**Hand-over note: welding robot for a maker of steel frames**

The customer welds small steel frames by hand and can't find enough welders. He wants a floor-mounted six-axis arc-welding robot that he can build into his own cells. We plan 400 a year.

**Work**
- Payload: 6 kg at the tool flange, with its centre of gravity up to 100 mm from it.
- Reach: 1,500 mm from the base axis to the wrist centre.
- The arm also carries a wire feeder of 10 kg. Its foot has four M6 screws at 90 x 50 mm, and its centre lies about 100 mm above the foot.
- Top speeds from base to flange: 140, 160, 170, 450, 375 and 550°/s.
- The base turns at least ±150°, and the forearm rolls at least ±180°.
- Repeatability: ±0.1 mm.

**Fit**
- Floor plinths exist: four M16 on a 276 mm square, and two 12 mm dowels opposite each other on a 340 mm circle, the rear one 54° from straight back toward the robot's right.
- The base with its fixed sockets stays within 400 mm of width and 620 mm of depth.
- Mass: 200 kg at most. A hall crane swaps robots.
- Tool face: ISO 9409-1-40-4-M6.
- A separate cabinet holds the 200 V servo amplifiers and a 24 V supply. The floor cables must unplug at the robot.

**Surroundings and safety**
- Welding spatter and grinding dust; IP54.
- When power fails, no axis may drop. A person must be able to free one axis at a time.
- If the control fails at full speed, the three main axes must be stopped within the arm, and the arm must be repairable afterwards.
- Quick-wearing parts and wiring are changed on site, with the robot still bolted to its plinth.

# The design

## What the load asks of each joint

I number the axes J1 to J6 from the floor up.

**1. Proportions.** J2 stands 160 mm ahead of J1, and the lower arm is 590 mm long. The forearm runs 250 mm above J3, with the wrist centre 712 mm along it. Reach is 160 + 590 + √(250² + 712²) = 1,505 mm. With the forearm level with J3 and equally long, reach would be 1,462 mm. J3's motor, which lies across the arm, would also block the forearm's hollow axis.

**2. Torque.** The estimated link masses, still to be weighed, are 32 kg for the lower arm, 21 for the elbow, 8 for the forearm and 4 for the wrist.

| Axis | Needed | Rated / peak, Nm |
|---|---|---|
| J1 | no gravity; the arm's estimated 90 kg·m² reaches top speed in 0.16 s at peak, the rotor's own inertia not counted | 460 / 1,380 |
| J2 | 594 Nm at most | 600 / 1,500 |
| J3 | 217 Nm at most | 245 / 500 |
| J4 | (6 × 0.195 + 4 × 0.04 + 8 × 0.10) × 9.81 = 21 Nm at most | 27 / 50 |
| J5 | 6 × 9.81 × 0.195 + 1.6 = 13 Nm | 22 / 43 |
| J6 | 6 × 9.81 × 0.1 = 6 Nm | 12 / 34 |

For J2 I put every mass as far out as it can get: (32×0.30 + 21×0.79 + 10×1.04 + 8×1.15 + 4×1.39 + 6×1.54) × 9.81. They can't all lie there at once, so the true figure is lower. J3's bound is found in the same way: (21×0.20 + 10×0.45 + 8×0.56 + 4×0.80 + 6×0.95) × 9.81. The arm tilts J1's main bearing by about 594 + 81 × 9.81 × 0.16 = 720 Nm, which its supplier must confirm.

**3. Reducers.** J1 to J3 get cycloidal reducers, whose 40 ring pins share the shock of a stop. J4 to J6 get strain-wave units, which are light and have a crossed-roller bearing built in. Plain gear trains would be simpler, but their backlash works against ±0.1 mm at 1.5 m.

## Where six motors can sit

**4. J1's motor stands on its axis.** It drives the reducer directly and keeps the base small. The way through that reducer's discs is only 24 mm, too narrow for the harness, which therefore goes round it. A hollow reducer with the motor beside it would let the wires go straight up, but needs another gear and a wider turret.

**5. J5's motor lies in the forearm's root, and J6's in the wrist.** Concentric shafts from the elbow would keep both motors further back and spare the leads through J4, but need more bevel gears, whose backlash reaches the tool. J6's motor weighs 0.55 kg and costs J3 only 0.55 × 9.81 × 0.81 = 4 Nm. It lies parallel to J5 and drives the flange's reducer through a belt and a mitre pair.

**6. One beam carries the wrist from one side.** A fork's second arm would have to pass outside the motor barrel, 89 mm from the centre plane. It would also shut the side on which the wrist opens.

**7. Belts.** Both are 3GT belts, 6 mm wide, which bear 120 N. At 75 % efficiency, J5's sees 43 / 80 / 0.0191 / 0.75 = 38 N and J6's 79 N.

## Iron below the elbow, aluminium above

**8. Materials.** Base, turret and lower arm are ductile iron, for stiffness and to bear the stops. From the elbow outward the castings are aluminium A356. Iron there would weigh 2.7 times as much, and J2 has no torque to spare.

**9. Sand casting.** At 400 a year, split patterns and cores give closed boxes and ribbed channels. Metal moulds would take long to repay, and weldments would put seams where the loads turn corners. The process asks for 1 to 2° of draft, and as a rule for 3 mm of stock on iron faces and 2 mm on aluminium.

## Wires through turning joints

**10. J1.** A 43 mm circular cable chain rolls in the ring-shaped room round the reducer's pedestal. It passes 50 mm ports, so the made-up loom can be changed with the turret in place.

**11. J2 and J3.** A 25 mm conduit bows round the shoulder to a bracket on the lower arm, and on to the elbow. Its six leads fill just over half of its bore.

**12. J4 and J5.** The leads pass through tubes in both reducers and are gripped on both sides of each joint. J5 twists them by 130° over 390 mm, or 333° a metre. They are rated for 360.

## Stopping a runaway arm

**13. Sacrificial pins.** At full speed and reach the arm on J1 holds ½ × 90 × 2.44² = 268 J. A polyurethane buffer alone takes little of that. Under it stands a 22 mm pin of S355, which bends in a 33 mm well and is then changed. Until it meets the well's rim it bends by 5.5 / 20 = 0.275 rad, and at a yield of 345 MPa takes 22³ / 6 × 345 × 0.275 / 1,000 = 168 J. That is too little, the more so as the rotor and a motor that still drives add to the arm's energy: pin and well must be resized before release. A hard pin would pass the full blow to the castings. J2 has the same pin. J3's is 18 mm, because aluminium lugs strike it.

**14. Brakes.** Every motor has a spring-applied brake. Six sunk buttons on the connector plate, one for each brake, release them with the cabinet's 24 V. On the mains alone a trapped person would stay trapped in a power cut, so the cabinet also holds a back-up battery: two 12 V lead blocks of 1.2 Ah in series, changed every three years. While the mains are off it feeds the buttons, and nothing else. Half its charge holds the brake of J1 or J2, which takes 0.8 A, open for 0.6 / 0.8 = 0.75 hours. The cabinet and its battery stand apart from the robot and aren't drawn.

## Spatter, dust and the crane

**15. Seals.** O-rings close the faces of the J1 to J3 reducers; those of J4 to J6 are bought as sealed units. A V-ring closes J1, and the turret's skirt shields it. Gaskets and sealant close the covers.

**16. Lifting.** Four M10 eye bolts of grade 8 stay in the turret. I size them for 200 kg, since the feeder and tool may stay on (180 + 10 + 6 = 196), with any diagonal pair carrying all of it: 100 kg an eye, against a working load of 700 in a straight pull. The sling legs slope, which raises the pull on each eye and lowers what it may bear; both must still be worked out for the legs' angle, with the maker's figures. Ordinary soft eye bolts must not replace them.

## Making

- Base, turret, lower arm: sand cast in ductile iron, stress relieved, milled.
- Elbow housing, forearm root, beam, wrist body: sand cast in A356, T6, milled. Covers, root cap, wrist lid and hood: sand cast and faced.
- J1 to J4 gears: 16MnCr5, turned, hobbed, case hardened, bores ground.
- Pulleys: aluminium, turned, teeth milled. Drive frame and gear case: milled.
- Tool flange, roll tube, cross shaft, stop pins and peg: turned steel. Pitch tube and liner: turned acetal.
- Button shroud: printed in PA12. Gaskets: laser-cut rubber. Brake board: etched and soldered.
- Plates, conduit bracket, slot nut, belt guard, washers, sheet lids: laser cut, bent where needed.
- Bought: servos, reducers, belts, mitre gears, bearings, seals, connectors, cable chain, eyes.

## Assembly and service

1. Screw J1's reducer to the base, lower the turret onto it, then fit the eyes, motor, cable chain and hood.
2. Fit both reducers and stop pins to the lower arm; join it to the turret; add J2's motor.
3. Build the elbow on a bench with J4's drive; mount it; add J3's motor and the covers.
4. Add the forearm root, tube, liner, beam and J5's motor.
5. Build the wrist on a bench; mount it; lay the leads, then fit J5's belt, its guard and the cover.
6. Plug the leads, close the root cap and rear lid, and fit the connector plate.
7. Fill with grease, set each joint by its pair of zero notches, and store the encoder counts.

J5's belt lifts off over the leads with nothing unplugged. J6's comes out through a hatch in the wrist's floor.

## Check against the brief

| Target | Verdict |
|---|---|
| 6 kg, plus 10 kg feeder | gravity met on the estimated masses, J2 being the tightest with at most 594 of 600 Nm: the links must be weighed, and lightened or given a larger J2 reducer if they come out too heavy; loads in motion to be tested |
| Reach 1,500 mm | met, 1,505 |
| Six top speeds | met by calculation: J1 and J2 at up to 3,200 rpm on 4,000 rpm motors, the others at up to 5,000 on 6,000 |
| Base ±150°, roll ±180° | met, ±170° and ±210° |
| ±0.1 mm | to be tested |
| 400 x 620 mm | met, 336 x 546 |
| 200 kg | estimated 160 to 180; to be weighed |
| Plinth, tool and feeder faces | met |
| Cabinet supply, unplugging | met: 200 V motors, 24 V brakes, two sockets |
| IP54 | to be tested |
| Holding without power, freeing one axis | freeing met, with a button for each brake and 45 minutes of battery in a power cut; holding to be tested |
| Overrun of J1 to J3 | open: J1's pin takes 168 of at least 268 J in its well; resize it, work out those of J2 and J3, then test all three |
| Quick-wearing parts and wiring changed in place | provided for; to be tried |
| 400 a year | processes chosen for it |

Trade-offs that I accept:
- The leads that pass through J5 have only 8 % in hand on twist.
- A full-speed overrun costs a stop pin.
- The wrist axes have no hard stops.
- No joint has an encoder at its output, so the reducers' lost motion goes unseen.
- J2's power plug must come off before lifting, because its lead crosses one eye.

design.py (build123d, millimetres) builds the pieces and their assembly, and ends with product, the parts list, where each made piece names the folder of its shop programs. Its other words: bodies: what moves as one, the first standing still; joins: how the copies of a body hold; joints: a tree, each at 0 in the pose drawn; couples: gears, screws, belts and cables; cables: drawn only; order: each copy with the way it comes from, and how far; show: about six seconds of the product at work; stands: false if it is held, hung or bolted down; mounted: what a wall, door or bench holds; carries: the load of its use; yearly: how many are made in a year; spec: the ratings, loads, sizes and flows of such a product; drives: what moves each axis; tools: tool points with their payload. Part 1 of 5:

FILE: design.py
"""Six-axis arc-welding robot: 6 kg payload, 1,500 mm reach."""
from collections import namedtuple
from functools import cache
from math import acos, atan2, cos, degrees, hypot, pi, radians, sin, tan

from build123d import *


# ================================================================ Axes
# Each link has its own frame: x forward, y to the robot's left, z up when the robot stands at home.
SHOULDER = (160, 450)  # J2 ahead of J1, and above the floor
ARM_LENGTH = 590  # J2 to J3
ELBOW_RISE = 250  # J3 to the forearm's axis
WRIST_X = 712  # J3 to the wrist centre, along the forearm
FLANGE_X = 95  # wrist centre to the tool's face
HOME_HEADING = -90  # at home the robot faces away from its connector box
POSE = {"J1": -78, "J2": -45, "J3": 56, "J4": -110, "J5": -15, "J6": 0}
RANGE = {"J1": (-170, 170), "J2": (-85, 155), "J3": (-110, 75), "J4": (-210, 210), "J5": (-130, 130), "J6": (-360, 360)}

BASE = Location()
TURRET = Rot(0, 0, HOME_HEADING + POSE["J1"])
ARM = TURRET * Pos(SHOULDER[0], 0, SHOULDER[1]) * Rot(0, POSE["J2"], 0)
ELBOW = ARM * Pos(0, 0, ARM_LENGTH) * Rot(0, POSE["J3"], 0)
FOREARM = ELBOW * Pos(0, 0, ELBOW_RISE) * Rot(POSE["J4"], 0, 0)
WRIST = FOREARM * Pos(WRIST_X, 0, 0) * Rot(0, POSE["J5"], 0)
TOOL = WRIST * Rot(POSE["J6"], 0, 0)

# ================================================================ Shop sizes
IRON_STOCK, ALU_STOCK = 3, 2  # left on a casting's faces for machining
DRAFT, POCKET_DRAFT = 1, 2  # degrees, away from the mould's parting. Cores form the rooms, and the outside where it overhangs
LEAD_IN, PIN_LEAD_IN = 0.5, 0.3
EDGE_BREAK = 0.3  # on cut edges that a hand meets; on the castings and the connector plate it is left undrawn
DRILL_POINT = 140
PLAY = 0.03  # off the diameter of a shaft or spigot in an H7 bore
RING_CORD, RING_DEPTH, RING_WIDTH = 2, 1.5, 2.8  # O-rings and their grooves
Thread = namedtuple("Thread", "pitch drill clear head sink")
METRIC = {3: Thread(0.5, 2.5, 3.4, 5.5, 6.5), 4: Thread(0.7, 3.3, 4.5, 7, 8), 5: Thread(0.8, 4.2, 5.5, 8.5, 10),
          6: Thread(1, 5, 6.6, 10, 11), 8: Thread(1.25, 6.8, 9, 13, 15), 10: Thread(1.5, 8.5, 11, 16, 18),
          12: Thread(1, 11, 12.2, 0, 0), 16: Thread(2, 14, 18, 24, 30), 25: Thread(1.5, 23.5, 26, 0, 0), 32: Thread(1.5, 30.5, 33, 0, 0)}

# ================================================================ Outlines and features
# A point on a face is (x, y) across Z, (x, z) across Y and (y, z) across X. An outline is a run of circles (a, b, radius).
WAYS = {"+X": (1, 0, 0), "-X": (-1, 0, 0), "+Y": (0, 1, 0), "-Y": (0, -1, 0), "+Z": (0, 0, 1), "-Z": (0, 0, -1)}
TURNS = {"+X": (0, 90, 0), "-X": (0, -90, 0), "+Y": (-90, 0, 0), "-Y": (90, 0, 0), "+Z": (0, 0, 0), "-Z": (180, 0, 0)}
CENTRE = (0, 0)


def polar(radius, angle, at=CENTRE):
    return at[0] + radius * cos(radians(angle)), at[1] + radius * sin(radians(angle))


def bolt_circle(d, count, start=0, at=CENTRE):
    return [polar(d / 2, start + 360 * k / count, at) for k in range(count)]


def corners(width, height, at=CENTRE):
    return [(at[0] + i * width / 2, at[1] + j * height / 2) for i, j in ((1, -1), (1, 1), (-1, 1), (-1, -1))]


def disc(d, at=CENTRE):
    return ((*at, d / 2),)


def oblong(width, height, radius, at=CENTRE):
    return tuple((*p, radius) for p in corners(width - 2 * radius, height - 2 * radius, at))


def rounded(*points):
    """The outline of a counter-clockwise polygon whose corners (a, b, radius) are rounded."""
    circles = []
    for before, (a, b, r), after in zip(points[-1:] + points[:-1], points, points[1:] + points[:1]):
        came, goes = atan2(b - before[1], a - before[0]), atan2(after[1] - b, after[0] - a)
        turn = (goes - came + pi) % (2 * pi) - pi
        r = r if turn > 0 else -r
        circles.append((*polar(r / cos(turn / 2), degrees(came + turn / 2) + 90, (a, b)), r))
    return tuple(circles)


def inset(outline, wall):
    return tuple((a, b, r - wall) for a, b, r in outline)


def profile(outline):
    """The sketch inside an outline: arcs of its circles, counter-clockwise, and the tangents between them. A negative radius is hollow."""
    if len(outline) == 1:
        return Face(Wire.make_circle(outline[0][2], Plane((*outline[0][:2], 0))))
    tangents, edges = [], []
    for p, q in zip(outline, outline[1:] + outline[:1]):
        normal = degrees(atan2(q[1] - p[1], q[0] - p[0]) - acos((p[2] - q[2]) / hypot(q[0] - p[0], q[1] - p[1])))
        tangents.append((Vector(polar(p[2], normal, p)), Vector(polar(q[2], normal, q))))
    for (start, end), (following, _) in zip(tangents, tangents[1:] + tangents[:1]):
        edges.append(Edge.make_line(start, end))
        if (following - end).length > 1e-6:
            edges.append(Edge.make_tangent_arc(end, end - start, following))
    return Face(Wire(edges))


def sign(way):
    return -1 if way[0] == "-" else 1


def opposite(way):
    return "+-"[sign(way) > 0] + way[1]


def spot(way, level, at=CENTRE):
    return {"X": (level, at[0], at[1]), "Y": (at[0], level, at[1]), "Z": (at[0], at[1], level)}[way[-1]]


def facing(way, level, at=CENTRE):
    """A place on a face, with z along the way that the face looks."""
    return Pos(spot(way, level, at)) * Rot(TURNS[way])


def sketch_plane(axis, level):
    return {"X": Plane.YZ.offset(level), "Y": Plane.XZ.offset(-level), "Z": Plane.XY.offset(level)}[axis]


def pad(outline, axis, start, end, mode=Mode.ADD, draft=0):
    """Extrudes an outline along an axis, in the part that is being built."""
    sketch = sketch_plane(axis, start) * (profile(outline) if isinstance(outline, tuple) else outline)
    way = Vector(WAYS[("+" if end > start else "-") + axis])
    face = sketch.faces()[0]
    extrude(face if face.normal_at().dot(way) > 0 else -face, amount=abs(end - start), dir=way, taper=draft, mode=mode)


def hollow(outline, axis, start, end, draft=0):
    pad(outline, axis, start, end, Mode.SUBTRACT, draft)


def edges_at(part, axis, level):
    """The edges that lie in the plane across an axis."""
    k = "XYZ".index(axis)
    return ShapeList(e for e in part.edges() if all(abs(tuple(e @ t)[k] - level) < 1e-4 for t in (0, 0.4, 1)))


def lump(outline, axis, start, end, first=0, last=0, draft=0):
    """An extrusion with rounded edges at its first or last face."""
    with BuildPart() as solid:
        pad(outline, axis, start, end, draft=draft)
        for level, radius in ((start, first), (end, last)):
            if radius:
                fillet(edges_at(solid, axis, level), radius)
    return solid.part


def lean(height):
    """How far a drafted wall stands back at a height."""
    return height * tan(radians(DRAFT))


def parted(outline, axis, start, parting, end, first=0, last=0):
    """An extrusion through the mould's parting: the outline lies there, and is drafted both ways."""
    return lump(outline, axis, parting, start, last=first, draft=DRAFT) + lump(outline, axis, parting, end, last=last, draft=DRAFT)


def blend(part, solid, radius):
    """Adds a solid to the part that is being built, with a fillet along the seam."""
    add(solid)
    fillet(part.edges(Select.NEW), radius)


def turned(*points):
    """The solid of a half section (radius, z) about the z axis."""
    return Solid.revolve(Face(Wire.make_polygon([(r, 0, z) for r, z in points])), 360, Axis.Z)


def boss(size, at, axis, top, foot, draft=DRAFT):
    """A screw's boss, square with well-rounded edges, which widens from its top to its foot."""
    height = abs(foot - top)
    with BuildPart() as post:
        with BuildSketch():
            Rectangle(*[size + 2 * height * tan(radians(draft))] * 2)
        extrude(amount=height, taper=draft)
        fillet(post.edges().group_by(Axis.Z)[1], size / 2 - 1)
    return facing("+-"[top < foot] + axis, foot, at) * post.part


def stepped(*steps):
    """The half section of diameters (d, from z, to z), one after the other."""
    return [(d / 2, z) for d, *ends in steps for z in ends]


def shaft(*steps):
    return turned((0, steps[0][1]), *stepped(*steps), (0, steps[-1][2]))


# Machined features. way: toward the cutter; level: the finished face that the feature starts from.
Facing = namedtuple("Facing", "name way level outline rise")  # all that stands up to rise over the level
Bore = namedtuple("Bore", "name way level at d depth cored fit", defaults=(0, False))  # a fit is H7, with a lead-in
Groove = namedtuple("Groove", "name way level at d width depth")
Slot = namedtuple("Slot", "name way level outline depth")  # H7 across its flanks, with a lead-in
Holes = namedtuple("Holes", "name way level points d depth kind through sink", defaults=("drill", True, None))  # sink: (d, depth)


def tapped(name, way, level, points, size, depth, through=False):
    return Holes(name, way, level, points, size, depth, "tap", through)


def clearance(name, way, level, points, size, depth, sunk=0):
    return Holes(name, way, level, points, METRIC[size].clear, depth, sink=(METRIC[size].sink, sunk) if sunk else None)


def reamed(name, way, level, points, d, depth, through=False):
    return Holes(name, way, level, points, d, depth, "ream", through)


DOWEL_FLOAT = 0.5  # each way along its slot


def dowel_slot(name, way, face, at, d, depth, toward=CENTRE):
    """It points at the pilot or the first dowel, which alone centres the piece: the dowel in the slot only clocks it."""
    angle = degrees(atan2(at[1] - toward[1], at[0] - toward[0]))
    return Slot(f"{name} dowel's slot", way, face, tuple((*polar(side * DOWEL_FLOAT, angle, at), d / 2) for side in (-1, 1)), depth)


ZERO_MARK, ZERO_MARK_L = 5, 6


def zero_mark(joint, way, face, floor, angle, at=CENTRE):
    """A notch in a rim, down to the radius floor. A gauge blade drops into the notches of both links when the joint stands at zero."""
    outline = tuple((*polar(floor + out, angle, at), ZERO_MARK / 2) for out in (ZERO_MARK / 2, 2 * ZERO_MARK))
    return Facing(f"{joint} zero mark", way, face - sign(way) * ZERO_MARK_L, outline, ZERO_MARK_L + 1)


def drilling(holes):
    """The drill's diameter, the depth of that diameter, and the depth of its point."""
    d = {"drill": holes.d, "ream": holes.d - 0.2}.get(holes.kind) or METRIC[holes.d].drill
    extra = 0.5 if holes.through else {"drill": 0, "ream": 1}.get(holes.kind, 3 * (holes.d - d))
    return d, holes.depth + extra, holes.depth + extra + d / 2 / tan(radians(DRILL_POINT / 2))


def cutter(feature):
    """The solids that a feature takes away."""
    f, s = feature, sign(feature.way)
    if isinstance(f, Facing):
        return [lump(f.outline, f.way[1], f.level, f.level + s * f.rise)]
    if isinstance(f, Bore):
        mouth = [(f.d / 2 + LEAD_IN, 0), (f.d / 2, -LEAD_IN)] if f.fit else [(f.d / 2, 0)]
        return [facing(f.way, f.level, f.at) * turned((0, 0), *mouth, (f.d / 2, -f.depth), (0, -f.depth))]
    if isinstance(f, Groove):
        return [facing(f.way, f.level, f.at) * turned(*stepped((f.d + f.width, 0, -f.depth), (f.d - f.width, -f.depth, 0)))]
    if isinstance(f, Slot):
        return [lump(f.outline, f.way[1], f.level, f.level - s * f.depth) + lump(inset(f.outline, -PIN_LEAD_IN), f.way[1], f.level, f.level - 2 * s * PIN_LEAD_IN, draft=45)]
    d, full, tip = drilling(f)
    steps = [(f.sink[0], 0, -f.sink[1])] if f.sink else []
    top = steps[0][2] if steps else 0
    steps += [(f.d, top, -full)] if f.through or f.kind == "drill" else [(f.d, top, -f.depth), (d, -f.depth, -full)]
    (r, _), *wall = stepped(*steps)
    mouth = [(r + PIN_LEAD_IN, 0), (r, -PIN_LEAD_IN)] if f.kind == "ream" and not f.sink else [(r, 0)]
    hole = turned((0, 0), *mouth, *wall, (0, -tip))
    return [facing(f.way, f.level, p) * hole for p in f.points]


def machine(features):
    """Cuts the features from the part that is being built."""
    for feature in features:
        add(cutter(feature), mode=Mode.SUBTRACT, clean=False)


def threads(*features):
    """The tapped holes of a piece, as the product lists them."""
    below = lambda f, depth, p: spot(f.way, f.level - sign(f.way) * depth, p)
    return [{"male": False, "d": f.d, "pitch": METRIC[f.d].pitch, "from": below(f, f.sink[1] if f.sink else 0, p), "to": below(f, f.depth, p)}
            for f in features if isinstance(f, Holes) and f.kind == "tap" for p in f.points]


def flank(module, teeth, radius, backlash):
    """Half the angle that a 20 degree involute tooth spans at a radius."""
    base = module * teeth / 2 * cos(radians(20))
    involute = lambda angle: tan(angle) - angle
    return degrees((pi * module / 2 - backlash) / (module * teeth) + involute(radians(20)) - involute(acos(min(base / radius, 1))))


def gear_profile(module, teeth, backlash=0.05):
    """The sketch of a spur gear, with a tooth on +x."""
    pitch = module * teeth / 2
    root, tip = pitch - 1.25 * module, pitch + module
    foot = max(root, pitch * cos(radians(20)))
    edges = []
    for k in range(teeth):
        at = lambda r, side, tooth=k: polar(r, 360 * tooth / teeth + side * flank(module, teeth, r, backlash))
        edges += [Edge.make_three_point_arc(at(foot, side), at(pitch, side), at(tip, side)) for side in (-1, 1)]
        edges += [Edge.make_line(at(root, side), at(foot, side)) for side in (-1, 1) if foot > root]
        edges += [Edge.make_line(at(tip, -1), at(tip, 1)), Edge.make_line(at(root, 1), at(root, -1, k + 1))]
    return Face(Wire(edges))


def meshing(direction, teeth, other_teeth):
    """The turn of a gear that stands in a direction from an unturned one, and meshes with it."""
    return direction + 180 + (180 + direction * other_teeth) / teeth


# ================================================================ Servo motors, bought
# Each has a shaft seal, a 24 V spring brake and a 17-bit multi-turn encoder. At the axes' top speeds J1 to J3 run at 2,800, 3,200 and 2,950 rpm,
# J4 to J6 at 4,500, 5,000 and 4,600 rpm: the 130 frames are bought for 4,000 rpm, the others for 6,000.
# The flange's face is z = 0, the shaft points to -z, the sockets to +y.
Servo = namedtuple("Servo", "name frame pilot pilot_h pcd screw flange length shaft shaft_l key end_screw grams")
SERVO = {  # makers' standard frames
    "J1": Servo("AC servo 1 kW 4.8 Nm 200 V 5.7 A", 130, 110, 6, 145, 8, 12, 175, 22, 55, 6, 6, 6700),
    "J2": Servo("AC servo 2 kW 9.5 Nm 200 V 11.5 A", 130, 110, 6, 145, 8, 12, 196, 22, 55, 6, 6, 9500),
    "J3": Servo("AC servo 1 kW 3.2 Nm 200 V 5.7 A", 80, 70, 3, 90, 5, 8, 165, 19, 35, 6, 5, 3600),
    "J4": Servo("AC servo 400 W 1.3 Nm 200 V 2.4 A", 60, 50, 3, 70, 4, 7, 135, 14, 30, 5, 5, 1700),
    "J5": Servo("AC servo 200 W 0.64 Nm 200 V 1.5 A", 60, 50, 3, 70, 4, 7, 116, 11, 30, 4, 4, 1300),
    "J6": Servo("AC servo 100 W 0.32 Nm 200 V 1.1 A", 40, 30, 3, 46, 3, 6, 100, 8, 25, 2, 3, 550)}
KEY_RISE = {2: 1, 4: 1.8, 5: 2.3, 6: 2.8}  # DIN 6885 keyway in the hub, by the key's width
CHIP_ROOM, UNDERCUT = 4, 0.3  # a blind keyway runs out in a groove so wide, and so much deeper than itself
ROUND_PLUG, PLUG_LENGTH, PLUG_OFF = 23, 54, 26  # M23 plugs of the two open motors, and their axis off the frame
ANGLED_SOCKETS = {"J1": [((-4, 152), "-Z"), ((28, 138), "-Z")], "J2": [((0, 124), "-X"), ((0, 170), "-X")]}  # (x, z) and the way they look
SOCKET_REACH, PLUG_GRIP, SMALL_SOCKET = 15, 8, (14, 12, 16)
MOTOR_SEAMS, MOTOR_SEAM, FLUTES, FLUTE_PITCH, FLUTE = (0.14, 0.56), 1, 5, 16, (4, 1.5)  # of the two open motors: the stator's ends, as shares of the length; its flutes
CAP_SCREW_PCD, CAP_SCREW = 88, 4


def servo_bays(m):
    """Inside a motor: the bore, and the ends of stator, brake and encoder along it."""
    return 0.72 * m.frame, (0.14 * m.length, 0.52 * m.length), (0.66 * m.length, 0.78 * m.length), (0.84 * m.length, 0.94 * m.length)


def motor_bearings(m):
    return [Pos(0, 0, z * m.length) for z in (0, 0.59)]


def shaft_shoulder(m):
    return -m.pilot_h - 1


def small_sockets(m):
    """Power and encoder socket of a covered motor, as (x, z)."""
    return [(-0.1 * m.frame, 0.3 * m.length), (0.1 * m.frame, 0.3 * m.length + 24)]


def motor_screws(m, at=CENTRE):
    return bolt_circle(m.pcd, 4, 45, at)


def shaft_end(m):
    return tapped("end screw", "-Z", -m.shaft_l, [CENTRE], m.end_screw, 3.2 * m.end_screw)


def key_on(d, key, start, length):
    """The key that comes with a bought shaft, on its +x side."""
    rise = d / 2 + KEY_RISE[key] - 0.3
    pad(oblong(rise, key - PLAY, 0, (rise / 2, 0)), "Z", start, start + length)


def keyway(d, key, start, end):
    reach = d / 2 + KEY_RISE[key]
    hollow(oblong(reach, key, 0, (reach / 2, 0)), "Z", start, end)


@cache
def make_motor_housing(joint):
    m = SERVO[joint]
    bore, stator, brake, encoder = servo_bays(m)
    notch, cap = METRIC[m.screw].head / 2 + 0.8, 0.89 * m.length
    with BuildPart() as housing:
        pad(oblong(m.frame, m.frame, 0.1 * m.frame), "Z", 0, cap)
        apart = m.pcd / 2 ** 0.5 + m.frame - 2 * notch
        for at in corners(apart, apart):
            hollow(oblong(m.frame, m.frame, notch, at), "Z", m.flange, cap)
        add(lump(disc(0.86 * m.frame), "Z", cap, m.length, last=0.04 * m.frame))
        add(turned((0, 0), (m.pilot / 2 - PLAY / 2, 0), (m.pilot / 2 - PLAY / 2, LEAD_IN - m.pilot_h), (m.pilot / 2 - LEAD_IN, -m.pilot_h), (0, -m.pilot_h)))
        if joint in ANGLED_SOCKETS:
            front, back = (round(share * m.length) for share in MOTOR_SEAMS)
            with BuildSketch(mode=Mode.PRIVATE) as seam:
                Rectangle(m.frame + 2, m.frame + 2)
                Rectangle(*[m.frame - 2 * MOTOR_SEAM] * 2, mode=Mode.SUBTRACT)
            for level in (front - MOTOR_SEAM, back):
                hollow(seam.sketch, "Z", level, level + MOTOR_SEAM)
            with BuildSketch(Plane.XY.offset(front)):
                with PolarLocations(m.frame / 2, 4):
                    with GridLocations(0, FLUTE_PITCH, 1, FLUTES):
                        RectangleRounded(2 * FLUTE[1], FLUTE[0], 1)
            extrude(amount=back - front, mode=Mode.SUBTRACT)
            for at in bolt_circle(CAP_SCREW_PCD, 4, 45):
                hollow(disc(METRIC[CAP_SCREW].sink + 1, at), "Z", m.length, m.length - CAP_SCREW - 0.5)
                add(Pos(*at, m.length - CAP_SCREW - 0.5) * make_screw(CAP_SCREW, 2))
            for at, way in ANGLED_SOCKETS[joint]:
                add(lump(disc(28, at), "Y", 0.39 * m.frame, m.frame / 2 + PLUG_OFF + 14, last=7))
                add(socket_place(m, at, way) * shaft((ROUND_PLUG, -SOCKET_REACH, PLUG_GRIP)))
        else:
            for at in small_sockets(m):
                pad(oblong(SMALL_SOCKET[0] * m.frame / 60, SMALL_SOCKET[2], 2, at), "Y", m.frame / 2, m.frame / 2 + SMALL_SOCKET[1])
        journal = m.shaft + 3.06
        add(shaft((journal, -m.pilot_h, stator[0] - 6), (bore, stator[0] - 6, stator[1] + 6), (journal, stator[1] + 6, brake[0]), (bore, brake[0], encoder[1])), mode=Mode.SUBTRACT)
        add([place * shaft((2 * m.shaft + 6, 0, 0.06 * m.length)) for place in motor_bearings(m)], mode=Mode.SUBTRACT)
        machine([clearance("flange holes", "+Z", m.flange, motor_screws(m), m.screw, m.flange)])
    return housing.part


def socket_place(m, at, way):
    """Where a round plug's coupling nut comes to rest on an angled socket."""
    return Pos(at[0], m.frame / 2 + PLUG_OFF, at[1]) * Rot(TURNS[way]) * Pos(0, 0, SOCKET_REACH)


@cache
def make_motor_stator(joint):
    bore, (front, back), _, _ = servo_bays(SERVO[joint])
    with BuildPart() as stator:  # laminations, with the winding's heads at both ends
        add(shaft((0.92 * bore, front - 5, front), (bore, front, back), (0.92 * bore, back, back + 5)))
        hollow(disc(0.6 * bore + 1), "Z", front - 5, back + 5)
    return stator.part


@cache
def make_motor_rotor(joint):
    m = SERVO[joint]
    bore, (front, back), brake, encoder = servo_bays(m)
    journal, magnets = m.shaft + 3, 0.6 * bore
    with BuildPart() as rotor:
        add(shaft((m.shaft - 1, -m.shaft_l, LEAD_IN - m.shaft_l), (m.shaft - PLAY, LEAD_IN - m.shaft_l, shaft_shoulder(m)), (journal, shaft_shoulder(m), front - 5.9),
                  (journal + 4, front - 5.9, front), (magnets, front, back), (journal + 4, back, back + 5.9), (journal, back + 5.9, brake[1]), (6, brake[1], encoder[1] - 2)))
        key_on(m.shaft, m.key, CHIP_ROOM + 1 - m.shaft_l, min(1.2 * m.shaft, 20))
        machine([shaft_end(m)])
    return rotor.part


@cache
def make_motor_bearing(joint):
    m = SERVO[joint]
    bore, outside, width = m.shaft + 3.06, 2 * m.shaft + 6, 0.06 * m.length
    with BuildPart() as bearing:  # shielded ball bearing
        pad(disc(outside), "Z", 0, width)
        hollow(disc(bore), "Z", 0, width)
        machine([Groove("shield", way, level, CENTRE, (bore + outside) / 2, (outside - bore) / 4, 0.5) for way, level in (("-Z", 0), ("+Z", width))])
    return bearing.part


@cache
def make_motor_brake(joint):
    m = SERVO[joint]
    bore, _, (front, back), _ = servo_bays(m)
    with BuildPart() as brake:  # disc, armature and coil
        add(shaft((bore, front, front + 2), (0.8 * bore, front + 2, front + 4), (bore, front + 4, back)))
        hollow(disc(m.shaft + 3.4), "Z", front, back)
    return brake.part


@cache
def make_motor_encoder(joint):
    bore, _, _, (front, back) = servo_bays(SERVO[joint])
    with BuildPart() as encoder:
        add(shaft((min(0.8 * bore, 48), front, back - 1.6), (bore, back - 1.6, back)))
        hollow(disc(6.4), "Z", front, back - 1.6)
    return encoder.part


@cache
def make_round_plug():
    with BuildPart() as plug:
        add(turned((0, 0), (15, 0), (15, 16), (13, 17), (13, PLUG_LENGTH - 14), (11, PLUG_LENGTH - 12), (11, PLUG_LENGTH - 3), (8, PLUG_LENGTH), (0, PLUG_LENGTH)))
        hollow(disc(ROUND_PLUG), "Z", 0, PLUG_GRIP + 1)
    return plug.part


# ================================================================ Cycloidal reducers of J1 to J3, bought
# The carrier's face is z = 0, and is screwed to the link that holds the motor; the case turns with the other link.
# Spur gears on the crankshafts are the first stage
# With the case as the output the ratios are one less than as sold: 120 and 104. Their lip seals and needle bearings are left undrawn
Cycloid = namedtuple("Cycloid", "name flange body carrier length case flange_z pcd hub_pcd hub_screw hub_angles dowel dowel_at bore cranks module pinion spur pin_pcd pin throw motor_gap wall grams")
RING_PINS, CASE_SCREW, CASE_SCREWS, SPUR_WIDTH, CASE_POCKET = 40, 6, 16, 8, 36
LARGE = Cycloid("cycloidal reducer size 60, ratio 121, 600 Nm", 183, 160, 140, 70, (8, 62), (20, 42), 172, 88, 10,
                [post + side for post in (60, 180, 300) for side in (-23, 0, 23)], 8, (31, 60), 39, 3, 1, 18, 54, 130, 5, 1.2, 40, 18, 8900)
SMALL = Cycloid("cycloidal reducer size 25, ratio 105, 245 Nm", 145, 124, 105, 65, (7, 57), (18, 38), 135, 54, 8,
                [post + side for post in (90, 270) for side in (-32, 0, 32)], 6, (35, 74), 33, 2, 0.8, 20, 52, 98, 4, 0.9, 30, 15, 4700)
CYCLOID = {"J1": LARGE, "J2": LARGE, "J3": SMALL}
CARRIER_PILOT, CRANK_D, CRANK_END, ECCENTRIC_D, BALL, GAP = 6, 14, -15, 20, 6, 0.1
DOWEL_L, DOWEL_PROUD = 16, CARRIER_PILOT - 1  # the pilot guides a link before the dowel meets its slot; dowel_at: radius and angle
DISCS, MAIN_BEARINGS = ((-24.1, -34.9), (-35.1, -45.9)), (-20, -50)


def hub_screws(r, at=CENTRE):
    return [polar(r.hub_pcd / 2, angle, at) for angle in r.hub_angles]


def case_screws(r, at=CENTRE):
    return bolt_circle(r.pcd, CASE_SCREWS, 0, at)


def crank_centres(r):
    return bolt_circle(r.module * (r.pinion + r.spur), r.cranks)


def pinion_way(r):
    return r.module * (r.pinion + 2) + 4


def carrier_holes(r):
    return [tapped("hub screws", "+Z", 0, hub_screws(r), r.hub_screw, 2 * r.hub_screw + 2), reamed("dowel", "+Z", 0, [polar(*r.dowel_at)], r.dowel, DOWEL_L - DOWEL_PROUD)]


def ball_tracks(r):
    return [Pos(0, 0, z) * Solid.make_torus(r.carrier / 2, BALL / 2 + GAP) for z in MAIN_BEARINGS]


def carrier_posts(r, play):
    """Each lies under three screws, and has a nose: on the first one's the dowel stands on solid steel, right through to the carrier's back."""
    radius, start = r.dowel_at
    ends = [(*at, 0.8 * r.hub_screw + play) for at in hub_screws(r)]
    noses = [(*at, 0.75 * r.dowel + play) for at in bolt_circle(2 * radius, r.cranks, start)]
    return [(a, nose, b) if 2 * radius > r.hub_pcd else (a, b, nose) for a, b, nose in zip(ends[::3], ends[2::3], noses)]


@cache
def make_cycloid_case(size):
    r, front, back = CYCLOID[size], DISCS[0][0], DISCS[1][1]
    with BuildPart() as case:
        add(shaft((r.body - PLAY, -r.case[0], -r.flange_z[0]), (r.flange, -r.flange_z[0], -r.flange_z[1]), (r.body - PLAY, -r.flange_z[1], -r.case[1])))
        chamfer(edges_at(case, "Z", -r.case[1]), LEAD_IN)
        add([shaft((r.carrier + GAP, 0, front), (r.pin_pcd, front, back), (r.carrier + GAP, back, -r.length)), *ball_tracks(r)], mode=Mode.SUBTRACT)
        add([Pos(at) * shaft((r.pin, front, back)) for at in bolt_circle(r.pin_pcd, RING_PINS)])
        machine([clearance("case screws", "+Z", -r.flange_z[0], case_screws(r), CASE_SCREW, r.flange_z[1] - r.flange_z[0])])
    return case.part


@cache
def make_main_bearing(size):
    r = CYCLOID[size]
    with BuildPart() as bearing:  # balls in their cage; the races are ground into case and carrier
        add(turned(*stepped((r.carrier + 1.5, -1, 1), (r.carrier - 1.5, 1, -1))))
        with PolarLocations(r.carrier / 2, 24):
            Sphere(BALL / 2)
    return bearing.part


@cache
def make_cycloid_carrier(size):
    r, front, back = CYCLOID[size], DISCS[0][0] + GAP, DISCS[1][1] - GAP
    with BuildPart() as carrier:
        pad(disc(r.carrier - PLAY), "Z", 0, front)
        chamfer(edges_at(carrier, "Z", 0), LEAD_IN)
        for post in carrier_posts(r, 0):
            pad(post, "Z", front, back)
        pad(disc(r.carrier - PLAY), "Z", back, -r.length)
        add([shaft((r.bore, 0, front), (pinion_way(r), front, -r.length)), *ball_tracks(r)], mode=Mode.SUBTRACT)
        for at in crank_centres(r):
            add(Pos(at) * shaft((CRANK_D + GAP, CRANK_END + GAP, 3 + SPUR_WIDTH - r.length), (r.module * (r.spur + 2) + 1.5, 3 + SPUR_WIDTH - r.length, -r.length)), mode=Mode.SUBTRACT)
        machine(carrier_holes(r))
    return carrier.part


@cache
def make_cycloid_crank(size):
    r = CYCLOID[size]
    with BuildPart() as crank:
        pad(gear_profile(r.module, r.spur), "Z", 2 - r.length, 2 + SPUR_WIDTH - r.length)
        pad(disc(CRANK_D), "Z", 2 + SPUR_WIDTH - r.length, CRANK_END)
        for side, ends in zip((1, -1), DISCS):
            pad(disc(ECCENTRIC_D, (side * r.throw, 0)), "Z", ends[0] - 0.6 * (side < 0), ends[1] + 0.6 * (side > 0))
    return crank.part


@cache
def make_cycloid_disc(size, second):
    """39 lobes that roll on the 40 ring pins. The second disc runs half a turn behind the first."""
    r, count = CYCLOID[size], 12 * (RING_PINS - 1)
    throw, rim = -r.throw if second else r.throw, []
    for angle in (360 * k / count for k in range(count)):
        pin, crank = Vector(polar(r.pin_pcd / 2, angle)), Vector(polar(throw, RING_PINS * angle))
        rim.append(pin - crank - (pin - crank * RING_PINS).normalized() * (r.pin / 2 + GAP))
    with BuildPart() as wheel:
        pad(Face(Wire([Edge.make_spline(rim, periodic=True)])), "Z", *DISCS[second])
        for window in [disc(pinion_way(r)), *carrier_posts(r, r.throw + 0.5), *[disc(ECCENTRIC_D + GAP, at) for at in crank_centres(r)]]:
            hollow(window, "Z", *DISCS[second])
    return wheel.part


def motor_pilot(joint, way, face, at, depth, cored=0):
    """The seat of a motor's spigot, with an O-ring in its mouth."""
    pilot = SERVO[joint].pilot
    return [Bore(f"{joint} motor O-ring", way, face, at, pilot + 2 * RING_WIDTH, RING_DEPTH, cored),
            Bore(f"{joint} motor pilot", way, face - sign(way) * RING_DEPTH, at, pilot, depth, cored, True)]


def drive_seat(joint, way, motor_face, at):
    """Both sides of the wall between a motor and the carrier that it drives."""
    m, r, s = SERVO[joint], CYCLOID[joint], sign(way)
    carrier, back = motor_face - s * r.motor_gap, opposite(way)
    pin = sketch_plane(way[1], 0).to_local_coords((facing(way, carrier, at) * Pos(polar(*r.dowel_at))).position)
    return [
        *motor_pilot(joint, way, motor_face, at, m.pilot_h, m.pilot - 12),
        Bore(f"{joint} screw recess", way, motor_face, at, m.pilot - 2, r.motor_gap - r.wall),
        tapped(f"{joint} motor screws", way, motor_face, motor_screws(m, at), m.screw, 2 * m.screw + 4),
        Bore(f"{joint} carrier pilot", back, carrier - s * CARRIER_PILOT, at, r.carrier, CARRIER_PILOT, 0, True),
        Bore(f"{joint} input gear way", back, carrier, at, r.bore + 1, r.wall + IRON_STOCK + 0.5),
        Groove(f"{joint} carrier O-ring", back, carrier, at, carrier_ring(r) + RING_CORD, RING_WIDTH, RING_DEPTH),
        clearance(f"{joint} carrier screws", back, carrier, hub_screws(r, at), r.hub_screw, r.wall),
        dowel_slot(joint, back, carrier, (pin.X, pin.Y), r.dowel, DOWEL_PROUD + 1, at)]


def carrier_ring(r):
    return r.carrier - 20


def case_ring(r):
    return r.body - 10


def case_seat(joint, way, face, at):
    """The pocket and the tapped circle that take a reducer's case."""
    r, s = CYCLOID[joint], sign(way)
    deep = r.case[1] - r.flange_z[1]
    return [
        Bore(f"{joint} case pilot", way, face, at, r.body, deep + 0.1, r.carrier - 6, True),
        Bore(f"{joint} case O-ring", way, face - s * (deep + 0.1), at, case_ring(r) + 2 * RING_WIDTH, RING_DEPTH - 0.1, r.carrier - 6),
        Bore(f"{joint} gear room", way, face - s * (deep + RING_DEPTH), at, r.carrier + 6, CASE_POCKET - deep - RING_DEPTH),
        tapped(f"{joint} case screws", way, face, case_screws(r, at), CASE_SCREW, 17),
        tapped(f"{joint} drain", way, face - s * CASE_POCKET, [at], PLUG_THREAD, POCKET_FLOOR, True)]


PLUG_THREAD, POCKET_FLOOR = 10, 12

# Hard stops. The buffers stand on mild steel pins, which give way before any casting does. Seats and wells
# In an overrun at speed the pin bends in its well, and is then changed. A hard peg strikes that of J1. That of J3 is thinner, since aluminium strikes it.
PEG_D, PEG_H, PEG_SEAT, PEG_SCREW, PEG_GRIP, PEG_BOSS = 24, 26, 40, 8, 17, 50
Pin = namedtuple("Pin", "d seat well")
STOP_PIN, SMALL_STOP_PIN, PIN_FREE = Pin(22, 48, 33), Pin(18, 38, 28), 20
PIN_GROOVE, PIN_GROOVE_DEPTH, PIN_GROOVE_W = 12, 1, 9  # for the set screw that keeps it in: so far above its foot
BUFFER_D, BUFFER_H = 34, 28  # the polyurethane cap on a peg or pin
OVERRUN = 2  # the stops of J2 and J3 stand so many degrees beyond the range


def peg_seat(name, way, face, at):
    return [Bore(f"{name} seat", way, face, at, PEG_D, PEG_SEAT, 0, True), tapped(f"{name} screw", way, face - sign(way) * PEG_SEAT, [at], PEG_SCREW, 15, True)]


def pin_seat(name, way, face, at, p=STOP_PIN):
    return [Bore(f"{name} well", way, face, at, p.well, PIN_FREE), Bore(f"{name} seat", way, face - sign(way) * PIN_FREE, at, p.d, p.seat, 0, True)]


def groove_level(p):
    """How far a pin's groove lies under the face."""
    return PIN_FREE + p.seat - PIN_GROOVE


def groove_radius(p):
    return p.d / 2 - PIN_GROOVE_DEPTH


def pin_screw(way, axis, at):
    """From the side, into the groove of a pin whose axis lies at that level."""
    return tapped("pin screw", way, axis + PEG_BOSS / 2 + 1, [at], PEG_SCREW, PEG_BOSS / 2 + 1 - groove_radius(STOP_PIN), True)


def stop_gap(radius, lug):
    return OVERRUN + degrees((BUFFER_D + lug) / 2 / radius)


def peg_section():
    r = (PEG_D - PLAY) / 2
    return [(r - 1, -PEG_SEAT), (r, 1 - PEG_SEAT), (r, PEG_H - 1), (r - 1, PEG_H)]


@cache
def make_stop_peg():
    with BuildPart() as peg:
        add(turned((0, -PEG_SEAT), *peg_section(), (0, PEG_H)))
        machine([clearance("screw", "+Z", PEG_H, [CENTRE], PEG_SCREW, PEG_SEAT + PEG_H, PEG_H - PEG_GRIP)])
    return peg.part


def pin_section(p):
    foot, r, head = -PIN_FREE - p.seat, (p.d - PLAY) / 2, (PEG_D - PLAY) / 2
    return [(r - 1, foot), (r, foot + 1), (r, 0), (head, 1), (head, PEG_H - 1), (head - 1, PEG_H)]


def groove_ends(p):
    return -groove_level(p) - PIN_GROOVE_W / 2, -groove_level(p) + PIN_GROOVE_W / 2


@cache
def make_stop_pin(p=STOP_PIN):
    section, ends = pin_section(p), groove_ends(p)
    with BuildPart() as pin:
        add(turned((0, section[0][1]), *section, (0, PEG_H)))
        add(turned(*stepped((2 * groove_radius(p), *ends), (PEG_D, *ends[::-1]))), mode=Mode.SUBTRACT)
    return pin.part


def make_small_stop_pin():
    return make_stop_pin(SMALL_STOP_PIN)


def make_buffer():
    with BuildPart() as buffer:
        add(lump(disc(BUFFER_D), "Z", 0, BUFFER_H, last=2))
        add(shaft((PEG_D - 0.6, 0, PEG_H), (METRIC[PEG_SCREW].sink, PEG_H, BUFFER_H)), mode=Mode.SUBTRACT)
    return buffer.part


# Input gears: keyed on the motor's shaft, and drawn home by a screw through their length. In the motor's frame. All
INPUT_HUB = {"J1": (35, 30), "J2": (35, 30), "J3": (30, 25)}  # diameter, and depth of the bore
INPUT_TEETH, INPUT_FLOOR = 11, 6


def input_gear_levels(size):
    """Mouth, floor of the bore, end of the hub, start of the teeth, tip."""
    m, r = SERVO[size], CYCLOID[size]
    tip = 1 - r.motor_gap - r.length
    return INPUT_HUB[size][1] - m.shaft_l, -m.shaft_l, -m.shaft_l - INPUT_FLOOR, tip + INPUT_TEETH, tip


def run_out(m):
    return m.shaft + 2 * (KEY_RISE[m.key] + UNDERCUT)


def input_stem(r):
    return r.module * (r.pinion - 2.5) - 0.5


@cache
def make_input_gear(size):
    m, r, hub = SERVO[size], CYCLOID[size], INPUT_HUB[size][0]
    mouth, floor, hub_end, teeth, tip = input_gear_levels(size)
    with BuildPart() as gear:
        pad(gear_profile(r.module, r.pinion), "Z", tip, teeth)
        add(turned((0, mouth), (hub / 2 - LEAD_IN, mouth), (hub / 2, mouth - LEAD_IN), (hub / 2, hub_end + 2), (hub / 2 - 2, hub_end), *stepped((input_stem(r), hub_end, teeth)), (0, teeth)))
        machine([Bore("shaft", "+Z", mouth, CENTRE, m.shaft, mouth - floor, fit=True)])
        hollow(disc(METRIC[m.end_screw].clear), "Z", floor, tip)
        hollow(disc(run_out(m)), "Z", floor, floor + CHIP_ROOM)
        keyway(m.shaft, m.key, mouth, floor + CHIP_ROOM)
    return gear.part


def make_large_input_gear():
    return make_input_gear("J1")


def make_small_input_gear():
    return make_input_gear("J3")


# ================================================================ Strain-wave reducers of J4 to J6, bought
# Sealed units with a crossed-roller bearing. The output's face is z = 0. case: diameters (d, from z, to z). J4 and J5
# The oval wave generator and the cup that it bends are drawn round and without teeth
Wave = namedtuple("Wave", "name ratio output case case_pcd case_screw case_count out_pcd out_screw out_count input bore tail grams")
WAVE = {
    "J4": Wave("hollow strain wave reducer size 25, ratio 30, 27 Nm", 30, 86, ((110, -10, -22), (92 - PLAY, -22, -52)), 102, 4, 12, 70, 5, 8, 38, 29, -73, 2070),
    "J5": Wave("hollow strain wave reducer size 17, ratio 80, 22 Nm", 80, 62, ((80 - PLAY, -4, -36),), 70, 4, 8, 50, 4, 8, 25, 19, -58, 1000),
    "J6": Wave("strain wave reducer size 17, ratio 50, 16 Nm", 50, 64, ((84, -3, -10), (68 - PLAY, -10, -34)), 76, 3, 8, 57, 3, 8, 10, 0, -47.2, 680)}
ROLLER, CUP_WALL, CAM_WIDTH = 3, 0.6, 8
WAVE_SPLIT = 18  # the output's thickness; the wave generator lies behind it
GEAR_SHOULDER, GEAR_PCD = (56, -62), 47  # on the J4 input
FLANGE_SPIGOT = 20
WAVE_DOWEL, WAVE_DOWEL_L = {"J4": (4, 3.5), "J5": (4, 2.5), "J6": (3, 2.5)}, 8  # clocks the output: diameter, and how far it stands out
J4_TUBE, J4_SEAL, J4_CASE_RING = (26, 22), (37, 7), (89, -28)  # the ring: its bore, and its level on the case
J6_NECK, J6_NECK_RING = (24, 17, -45.5), (21, -43)  # enters the gear case: outside, bore and end; its ring's bore and level
PITCH_KEY, SMALL_SHAFT, SMALL_KEY = 4, SERVO["J6"].shaft, SERVO["J6"].key
J6_INPUT_END = tapped("end screw", "-Z", WAVE["J6"].tail, [CENTRE], 3, 10)
SMALL_KEY_L, KEY_SUNK, J6_INPUT_KEY = 6, 1.2, WAVE["J6"].tail + 6  # DIN 6885 A, and where it lies on the J6 input
KEY_FLOOR = SMALL_SHAFT / 2 - KEY_SUNK


def key_outline(z=0):
    return tuple((0, z + side * (SMALL_KEY_L - SMALL_KEY) / 2, SMALL_KEY / 2) for side in (-1, 1))


def small_keyway(z):
    return Facing("keyway", "+X", KEY_FLOOR, key_outline(z), KEY_SUNK + 0.1)


def wave_case_screws(joint, at=CENTRE):
    w = WAVE[joint]
    return bolt_circle(w.case_pcd, w.case_count, 180 / w.case_count, at)


def wave_output_screws(joint, at=CENTRE):
    w = WAVE[joint]
    return bolt_circle(w.out_pcd, w.out_count, 180 / w.out_count, at)


def wave_case_holes(joint):
    w = WAVE[joint]
    _, front, back = w.case[0]
    if joint == "J5":
        return tapped("case screws", "-Z", back, wave_case_screws(joint), w.case_screw, 10)
    return clearance("case screws", "+Z", front, wave_case_screws(joint), w.case_screw, front - back)


def wave_output_holes(joint):
    return tapped("output screws", "+Z", 0, wave_output_screws(joint), WAVE[joint].out_screw, 2 * WAVE[joint].out_screw + 2)


def wave_dowel_slot(joint, way, face, angle):
    """In the piece that is screwed to the output."""
    d, proud = WAVE_DOWEL[joint]
    return dowel_slot(joint, way, face, polar(WAVE[joint].out_pcd / 2, angle), d, proud + 1)


def ring_groove(bore, z):
    """Round a spigot, in the part that is being built."""
    ends = z - RING_WIDTH / 2, z + RING_WIDTH / 2
    add(turned(*stepped((bore, *ends), (bore + 4 * RING_CORD, *ends[::-1]))), mode=Mode.SUBTRACT)


def roller_place(w):
    """Radius and level of the crossed rollers."""
    return w.output / 2 + 1, w.case[0][1] - 3.5


def roller_track(w):
    (r, z), half = roller_place(w), ROLLER / 2 ** 0.5 + GAP
    return turned((r - half, z), (r, z - half), (r + half, z), (r, z + half))


def wave_output_body(w, play):
    step, neck = w.case[0][1] - 7 - play / 2, min(w.output, w.case[-1][0] - 8) - 2
    return shaft((w.output - PLAY + play, 0, step), (neck + play, step, -WAVE_SPLIT - play / 2))


def wave_cam(w):
    """Diameter and rear face of the wave generator's bearing."""
    return 0.7 * w.output, w.case[-1][2] + 6


@cache
def make_wave_case(joint):
    w = WAVE[joint]
    cam, back = wave_cam(w)
    with BuildPart() as case:
        add(shaft(*w.case))
        chamfer(edges_at(case, "Z", w.case[-1][2]), LEAD_IN)
        if joint == "J4":
            ring_groove(*J4_CASE_RING)
        if joint == "J6":
            outside, bore, end = J6_NECK
            pad(disc(outside - 0.2), "Z", w.case[-1][2], end)
            chamfer(edges_at(case, "Z", end), LEAD_IN)
            hollow(disc(bore), "Z", w.case[-1][2] + 1, end)
            ring_groove(*J6_NECK_RING)
        add([wave_output_body(w, GAP), roller_track(w), shaft((cam + 2 * CUP_WALL + 2 * GAP, -WAVE_SPLIT, back - GAP), (w.input + GAP, back - GAP, w.tail))], mode=Mode.SUBTRACT)
        machine([wave_case_holes(joint)])
    return case.part


@cache
def make_wave_output(joint):
    w, (pin, proud) = WAVE[joint], WAVE_DOWEL[joint]
    with BuildPart() as output:
        add(wave_output_body(w, 0))
        chamfer(edges_at(output, "Z", 0), LEAD_IN)
        add(roller_track(w), mode=Mode.SUBTRACT)
        if joint == "J4":  # an O-ring in the mouth seals on the roll tube
            add(shaft((J4_TUBE[0] + 2 * RING_DEPTH, 0, -RING_WIDTH), (J4_TUBE[0] + 0.6, -RING_WIDTH, -WAVE_SPLIT)), mode=Mode.SUBTRACT)
        else:
            hollow(disc(w.bore or FLANGE_SPIGOT), "Z", 0, -WAVE_SPLIT if w.bore else -4)
        machine([wave_output_holes(joint), reamed("dowel", "+Z", 0, [(w.out_pcd / 2, 0)], pin, WAVE_DOWEL_L - proud)])
    return output.part


@cache
def make_crossed_rollers(joint):
    r, z = roller_place(WAVE[joint])
    with BuildPart() as rollers:
        add(turned(*stepped((2 * r + 1, z - 0.5, z + 0.5), (2 * r - 1, z + 0.5, z - 0.5))))
        add([Rot(0, 0, 10 * k) * Pos(r, 0, z) * Rot(0, 45 + 90 * k, 0) * shaft((ROLLER, GAP - ROLLER / 2, ROLLER / 2 - GAP)) for k in range(36)])
    return rollers.part


@cache
def make_flexspline(joint):
    w = WAVE[joint]
    cam, back = wave_cam(w)
    with BuildPart() as cup:
        pad(disc(cam + GAP + 2 * CUP_WALL), "Z", -WAVE_SPLIT, back)
        add(shaft((w.input, -WAVE_SPLIT, -WAVE_SPLIT - CUP_WALL), (cam + GAP, -WAVE_SPLIT - CUP_WALL, back)), mode=Mode.SUBTRACT)
    return cup.part


GEAR_HOLES = tapped("gear screws", "-Z", GEAR_SHOULDER[1], bolt_circle(GEAR_PCD, 4), 3, 8, True)
SHAFT_FLAT = 0.5

@cache
def make_wave_input(joint):
    w = WAVE[joint]
    (cam, back), shoulder = wave_cam(w), w.case[-1][2]
    with BuildPart() as generator:
        add(shaft((w.input - PLAY, -WAVE_SPLIT - 1, back + CAM_WIDTH), (cam, back + CAM_WIDTH, back), (w.input - PLAY, back, shoulder)))
        pad(disc((w.input if w.bore else SMALL_SHAFT) - PLAY), "Z", shoulder, w.tail)
        if joint == "J4":
            pad(disc(GEAR_SHOULDER[0]), "Z", GEAR_SHOULDER[1], GEAR_SHOULDER[1] + GEAR_HOLES.depth)
            machine([GEAR_HOLES])
        elif joint == "J5":  # a key, and a flat for the set screw opposite
            key_on(w.input, PITCH_KEY, w.tail + 1, 16)
            hollow(oblong(w.input, w.input, 0, (SHAFT_FLAT - w.input, 0)), "Z", shoulder - 2, w.tail)
        else:
            machine([small_keyway(J6_INPUT_KEY), J6_INPUT_END])
        if w.bore:
            hollow(disc(w.bore), "Z", 0, w.tail)
    return generator.part


# ================================================================ Base: ductile iron
FOOT_H, BOLT_SEAT, FOOT_COVE, LUG_R, FLOOR_BOLTS, FLOOR_SCREW = 18, 16, 16, 30, 276, 16  # four lugs for M16 floor bolts
FLOOR_PINS, FLOOR_PIN = bolt_circle(340, 2, 144), 12  # dowels put an exchanged robot back in its place
DRUM_D, DRUM_H, DRUM_WALL, BOX_WALL = 318, 236, 7.5, 6  # at the rim
BOX_NECK, BOX_W, BOX_H, BOX_FLARE, BOX_BACK = 220, 330, 182, (176, 198), 342
BOX_FRAME, BOX_BEVEL = 16, 1.5  # the frame round the connector window, and the cast bevel in which its milled face runs out
PEDESTAL_D, CHANNEL_FLOOR = 192, 100  # the harness rolls in the channel round the pedestal
# A V-ring on the drum's neck closes J1. Its lip runs on a milled face inside the turret's skirt, which shields it from spatter.
V_RING_SEAT, V_RING_W, V_RING_H, NECK_BORE, NECK_TOP = 298, 6.5, 8, 290, DRUM_H + 7
J1_MOTOR_Z = 303
J1_CARRIER_Z = J1_MOTOR_Z - LARGE.motor_gap
J1_CASE_Z = J1_CARRIER_Z - LARGE.flange_z[1]
J1_BUFFER, J1_BUFFER_Z = (0, 180), 204
J1_PIN_SCREW = pin_screw("+Y", J1_BUFFER[1], (J1_BUFFER[0], J1_BUFFER_Z - groove_level(STOP_PIN)))
PANEL, PANEL_T, PANEL_Z, GASKET_T = (322, 172), 5, 90, 1.25  # the connector plate
PANEL_WINDOW = (280, 128)
PANEL_SCREWS = [(x, PANEL_Z + z) for x in (-148, -50, 50, 148) for z in (-74, 74)] + [(x, PANEL_Z) for x in (-151, 151)]

# The harness lies in a self-supporting circular cable chain, which a split flange holds at each end.
# The harness is changed as a made-up loom, with the turret in place: the hood lifts off it, and the chain and the sockets' contact modules pass both ports.
CHAIN_D, CHAIN_BEND, CHAIN_PORT, CHAIN_FLANGE_T, CHAIN_SCREWS = 43, 60, 50, 10, 64
BULKHEAD_AT, BULKHEAD_Y, BULKHEAD_EARS = (-57, 126), 164, 140  # shuts the box off from the channel; the angle of its flange
BASE_EARTH, BASE_EARTH_Y = (-131, PANEL_Z), BOX_BACK - 8
OUTLET, OUTLET_X, OUTLET_BOSS = (0, 50), -162.5, 24  # a hose takes J1's old grease to a plug in the drum


def box_outline(wall, back):
    neck, half = BOX_NECK / 2 - wall, BOX_W / 2 - wall
    side = [(neck, 60, 0), (neck, BOX_FLARE[0] + wall, 14 + wall), (half, BOX_FLARE[1] + 0.6 * wall, 18 - wall), (half, back, 0)]
    return rounded(*side, *[(-x, y, r) for x, y, r in reversed(side)])


def foot_lug(at):
    return (*at, LUG_R), (0.5 * at[0], 0.5 * at[1], 76)


def drum_at(z):
    return DRUM_D + 2 * lean(DRUM_H - z)


def buffer_lug():
    low = J1_BUFFER_Z - PIN_FREE - STOP_PIN.seat - 8
    return lump(oblong(PEG_BOSS + 3, PEG_BOSS + 21, 25, (0, J1_BUFFER[1] - 10)), "Z", low, J1_BUFFER_Z + IRON_STOCK, first=4, draft=DRAFT)


@cache
def base_body():
    """Parted at the sole."""
    stock, spread, foot = IRON_STOCK, lean(BOX_H / 2), drum_at(FOOT_H + FOOT_COVE)
    with BuildPart() as box:
        pad(box_outline(-spread, BOX_BACK + 20), "Z", -stock, BOX_H, draft=DRAFT)
        split(bisect_by=sketch_plane("Y", BOX_BACK + stock))  # a core forms the connector face
        fillet(edges_at(box, "Z", BOX_H).filter_by(lambda e: 70 < e.center().Y < BOX_BACK), 11)
        chamfer(edges_at(box, "Y", BOX_BACK + stock).filter_by(lambda e: e.center().Z > 0), stock + BOX_BEVEL)
    with BuildPart() as cove:
        pad(disc(foot + 2 * FOOT_COVE - 2), "Z", FOOT_H - 1, FOOT_H + FOOT_COVE - 1)
        with Locations((0, 0, FOOT_H + FOOT_COVE - 0.5)):
            Torus(foot / 2 + FOOT_COVE - 2, FOOT_COVE, mode=Mode.SUBTRACT)
    with BuildPart() as base:
        pad(disc(drum_at(-stock)), "Z", -stock, NECK_TOP + stock, draft=DRAFT)
        for at in corners(FLOOR_BOLTS, FLOOR_BOLTS):
            add([lump(foot_lug(at), "Z", -stock, FOOT_H, last=6, draft=DRAFT), cove.part & lump(inset(foot_lug(at), 7), "Z", 0, BOX_H, draft=POCKET_DRAFT)])
        add([box.part, buffer_lug()])
    return base.part


@cache
def base_rooms():
    """The connector box, the chain's channel with the reducer's pocket, and the room under them."""
    stock, wall, below = IRON_STOCK, BOX_WALL, J1_CASE_Z - CASE_POCKET - POCKET_FLOOR
    with BuildPart() as channel:
        add(turned((0, CHANNEL_FLOOR), *stepped((DRUM_D - 2 * DRUM_WALL, CHANNEL_FLOOR, DRUM_H - 16), (NECK_BORE, DRUM_H - 6, NECK_TOP + stock)), (0, NECK_TOP + stock)))
        hollow(disc(PEDESTAL_D), "Z", J1_CASE_Z + stock, CHANNEL_FLOOR, draft=-DRAFT)
        fillet(edges_at(channel, "Z", CHANNEL_FLOOR), 8)
        add(lump(disc(LARGE.carrier), "Z", J1_CASE_Z + stock, J1_CASE_Z - CASE_POCKET + stock, last=5, draft=DRAFT))
    with BuildPart() as box:
        add(lump(box_outline(wall - lean(BOX_H / 2), BOX_BACK - BOX_FRAME), "Z", wall, BOX_H - wall, first=4, last=4, draft=DRAFT))
        hollow(disc(drum_at(0)), "Z", 0, BOX_H, draft=DRAFT)
        pad(oblong(*PANEL_WINDOW, 12, (0, PANEL_Z)), "Y", BOX_BACK - 24, BOX_BACK + 3 * stock)
        add(buffer_lug(), mode=Mode.SUBTRACT)
        hollow(oblong(CHAIN_PORT + 18, CHAIN_PORT + 14, 10, BULKHEAD_AT), "Y", 120, BULKHEAD_Y)
        hollow(oblong(40, 18, 8, (BASE_EARTH[0] - 11, PANEL_Z)), "Y", BASE_EARTH_Y - 18, BASE_EARTH_Y)
        add(lump(disc(CHAIN_PORT, BULKHEAD_AT), "Y", 110, BULKHEAD_Y) - channel.part)
    with BuildPart() as under:
        add(lump(disc(drum_at(-stock) - 2 * DRUM_WALL), "Z", -stock, CHANNEL_FLOOR - 12, last=10, draft=DRAFT))
        add(lump(disc(PEDESTAL_D - 28 + 2 * lean(below)), "Z", 0, below, last=10, draft=DRAFT))
        hollow(disc(22, OUTLET), "X", OUTLET_X, OUTLET_X + OUTLET_BOSS)
    return [box.part, channel.part, under.part]


DRAINS = bolt_circle(248, 8, 22.5)  # in the channel's floor; the casting is held by them on the mill
BASE_CUTS = [
    clearance("drains", "-Z", CHANNEL_FLOOR - 12, DRAINS, 6, 12),
    Facing("sole", "-Z", 0, rounded((-180, -180, 0), (180, -180, 0), (180, BOX_BACK + 12, 0), (-180, BOX_BACK + 12, 0)), IRON_STOCK),
    clearance("floor bolts", "-Z", 0, corners(FLOOR_BOLTS, FLOOR_BOLTS), FLOOR_SCREW, FOOT_H),
    reamed("floor dowels", "-Z", 0, FLOOR_PINS, FLOOR_PIN, 12),
    Facing("rim", "+Z", NECK_TOP, disc(DRUM_D + 8), IRON_STOCK),
    Groove("V-ring seat", "+Z", NECK_TOP, CENTRE, V_RING_SEAT + 14, 14, NECK_TOP - DRUM_H),
    Facing("pedestal", "+Z", J1_CASE_Z, disc(PEDESTAL_D + 8), IRON_STOCK),
    Facing("buffer seat", "+Z", J1_BUFFER_Z, oblong(PEG_BOSS + 8, 50, 10, (0, J1_BUFFER[1] + 5)), IRON_STOCK),
    *[Facing("bolt seat", "+Z", BOLT_SEAT, disc(METRIC[FLOOR_SCREW].sink, at), 3) for at in corners(FLOOR_BOLTS, FLOOR_BOLTS)],
    *case_seat("J1", "+Z", J1_CASE_Z, CENTRE),
    *pin_seat("J1 pin", "+Z", J1_BUFFER_Z, J1_BUFFER), J1_PIN_SCREW,
    zero_mark("J1", "+Z", DRUM_H, DRUM_D / 2 - 3, HOME_HEADING - 90),
    tapped("chain flange screws", "+Y", BULKHEAD_Y, bolt_circle(CHAIN_SCREWS, 2, BULKHEAD_EARS, BULKHEAD_AT), 5, 12),
    tapped("grease outlet", "-X", OUTLET_X, [OUTLET], PLUG_THREAD, OUTLET_BOSS, True),
    tapped("earth screw", "+Y", BASE_EARTH_Y, [BASE_EARTH], 5, 10),
    Facing("connector face", "+Y", BOX_BACK, oblong(BOX_W + 12, BOX_H + 16, 0, (0, BOX_H / 2)), IRON_STOCK),
    tapped("plate screws", "+Y", BOX_BACK, PANEL_SCREWS, 5, 11)]


def make_v_ring():
    """As fitted, from its back at z = 0: it is sold 19 under its seat, and its lip 2.5 further out."""
    r = V_RING_SEAT / 2
    with BuildPart() as ring:
        add(turned((r - 0.2, 0), (r + 3, 0), (r + V_RING_W - 1, 3), (r + V_RING_W - 1, 4.5), (r + 1.8, 4.5), (r + V_RING_W, V_RING_H - 1), (r + V_RING_W - 0.5, V_RING_H + 0.1), (r - 0.2, 5.5)))
    return ring.part


def make_base():
    with BuildPart() as base:
        add(base_body())
        add(base_rooms(), mode=Mode.SUBTRACT)
        machine(BASE_CUTS)
    return base.part


# ================================================================ Turret: ductile iron
TABLE_D, TABLE_LOW, TABLE_TOP, TABLE_WALL, TABLE_PARTING = 322, 238, 300, 11, 279
J2_MOTOR_Y = -4
J2_CARRIER_Y = J2_MOTOR_Y - LARGE.motor_gap
J2_CASE_Y = J2_CARRIER_Y - LARGE.flange_z[1]
UPRIGHT_R, UPRIGHT_Y = 88, (-49, -5)
# Ribs under the table carry the upright into the J1 boss and the skirt
TABLE_RIBS, TABLE_RIB, RIB_LOW, KEEL, HEEL = (-52, 13, 37), 14, 266, 54, 6  # angles and width; the keel lies right under the upright
STOP, STOP_TOP = (176, 0), 293  # a bare peg, which meets the buffer on the base
TAB_ANGLES, TAB_Z = (-50, 42, 100), (272, 287)
# The robot is hoisted with J1 at 170, J2 at -30 and J3 at -60, on four sling legs that meet in front of the elbow. Either diagonal pair of eyes bears it alone
EYES, EYE_Z, EYE_SEAT = [polar(143, angle) for angle in (54, 114, -114, -78)], 297, 24  # the right pair
EYE_THREAD, EYE_SHANK, EYE_BOSS = 10, 17, 26  # for grade 8 eye bolts; their bosses end level with the ribs
SPARE_HOLES, SPARE_Z = [polar(135, angle) for angle in (20, 85, -60, -96)], 296  # M8, plugged: the casting is held by them on the mill
HOOD_FRONT, HOOD_W, HOOD_R, HOOD_H, HOOD_WALL = -72, 210, 152, 47, 4
HOOD_SCREWS = [(-83, -44), (-83, 44), (-127, -62), (-127, 62)]
TURRET_PORT = (-114, 0)  # for the cable chain
GATE_PAD = -165  # the casting is fed here, and the pad is milled flat
J2_BUFFER_R, J2_BUFFER_ANGLE, J2_LUG_W, J2_LUG_ARC = 116, 55, 28, 11
J1_FILLER, J2_FILLER, FILLER_DEPTH = (0, -75), (-19, SHOULDER[1]), 11  # grease ports; J1's leads into a cored passage
J2_LUG = tuple((*polar(J2_BUFFER_R, J2_BUFFER_ANGLE - RANGE["J2"][1] - stop_gap(J2_BUFFER_R, J2_LUG_W) - arc, SHOULDER), J2_LUG_W / 2) for arc in (0, J2_LUG_ARC))  # the front stop
J2_LEDGE = (67, polar(J2_BUFFER_R, J2_BUFFER_ANGLE - RANGE["J2"][0] + OVERRUN, SHOULDER)[1] - BUFFER_D / 2)  # the rear stop: its back, clear of the J1 motor, and its top
LEDGE_H, LEDGE_Y = 86, (-45.5, J2_CASE_Y + BUFFER_H + 1.5, J2_CASE_Y + 9)  # it widens beyond the motor's flat, and again beyond its screw; its steps clear the reducer


def hood_outline(wall=0):
    """Straight toward the motor and at both ends, round with the table behind."""
    half, r = HOOD_W / 2, 12
    back = -((HOOD_R - r) ** 2 - (half - r) ** 2) ** 0.5
    return inset(((HOOD_FRONT - r, -half + r, r), (HOOD_FRONT - r, half - r, r), (back - 0.2, half - r, r), (0, 0, HOOD_R), (back - 0.2, r - half, r)), wall)


def foot_blend(wall):
    """A wall that stands on the table, with the blend round its foot."""
    with BuildPart() as foot:
        pad(disc(2 * TABLE_D), "Z", TABLE_TOP - 8, TABLE_TOP)
        blend(foot, split(wall, Plane.XY.offset(TABLE_TOP - 4), mode=Mode.PRIVATE), HEEL)
    return foot.part
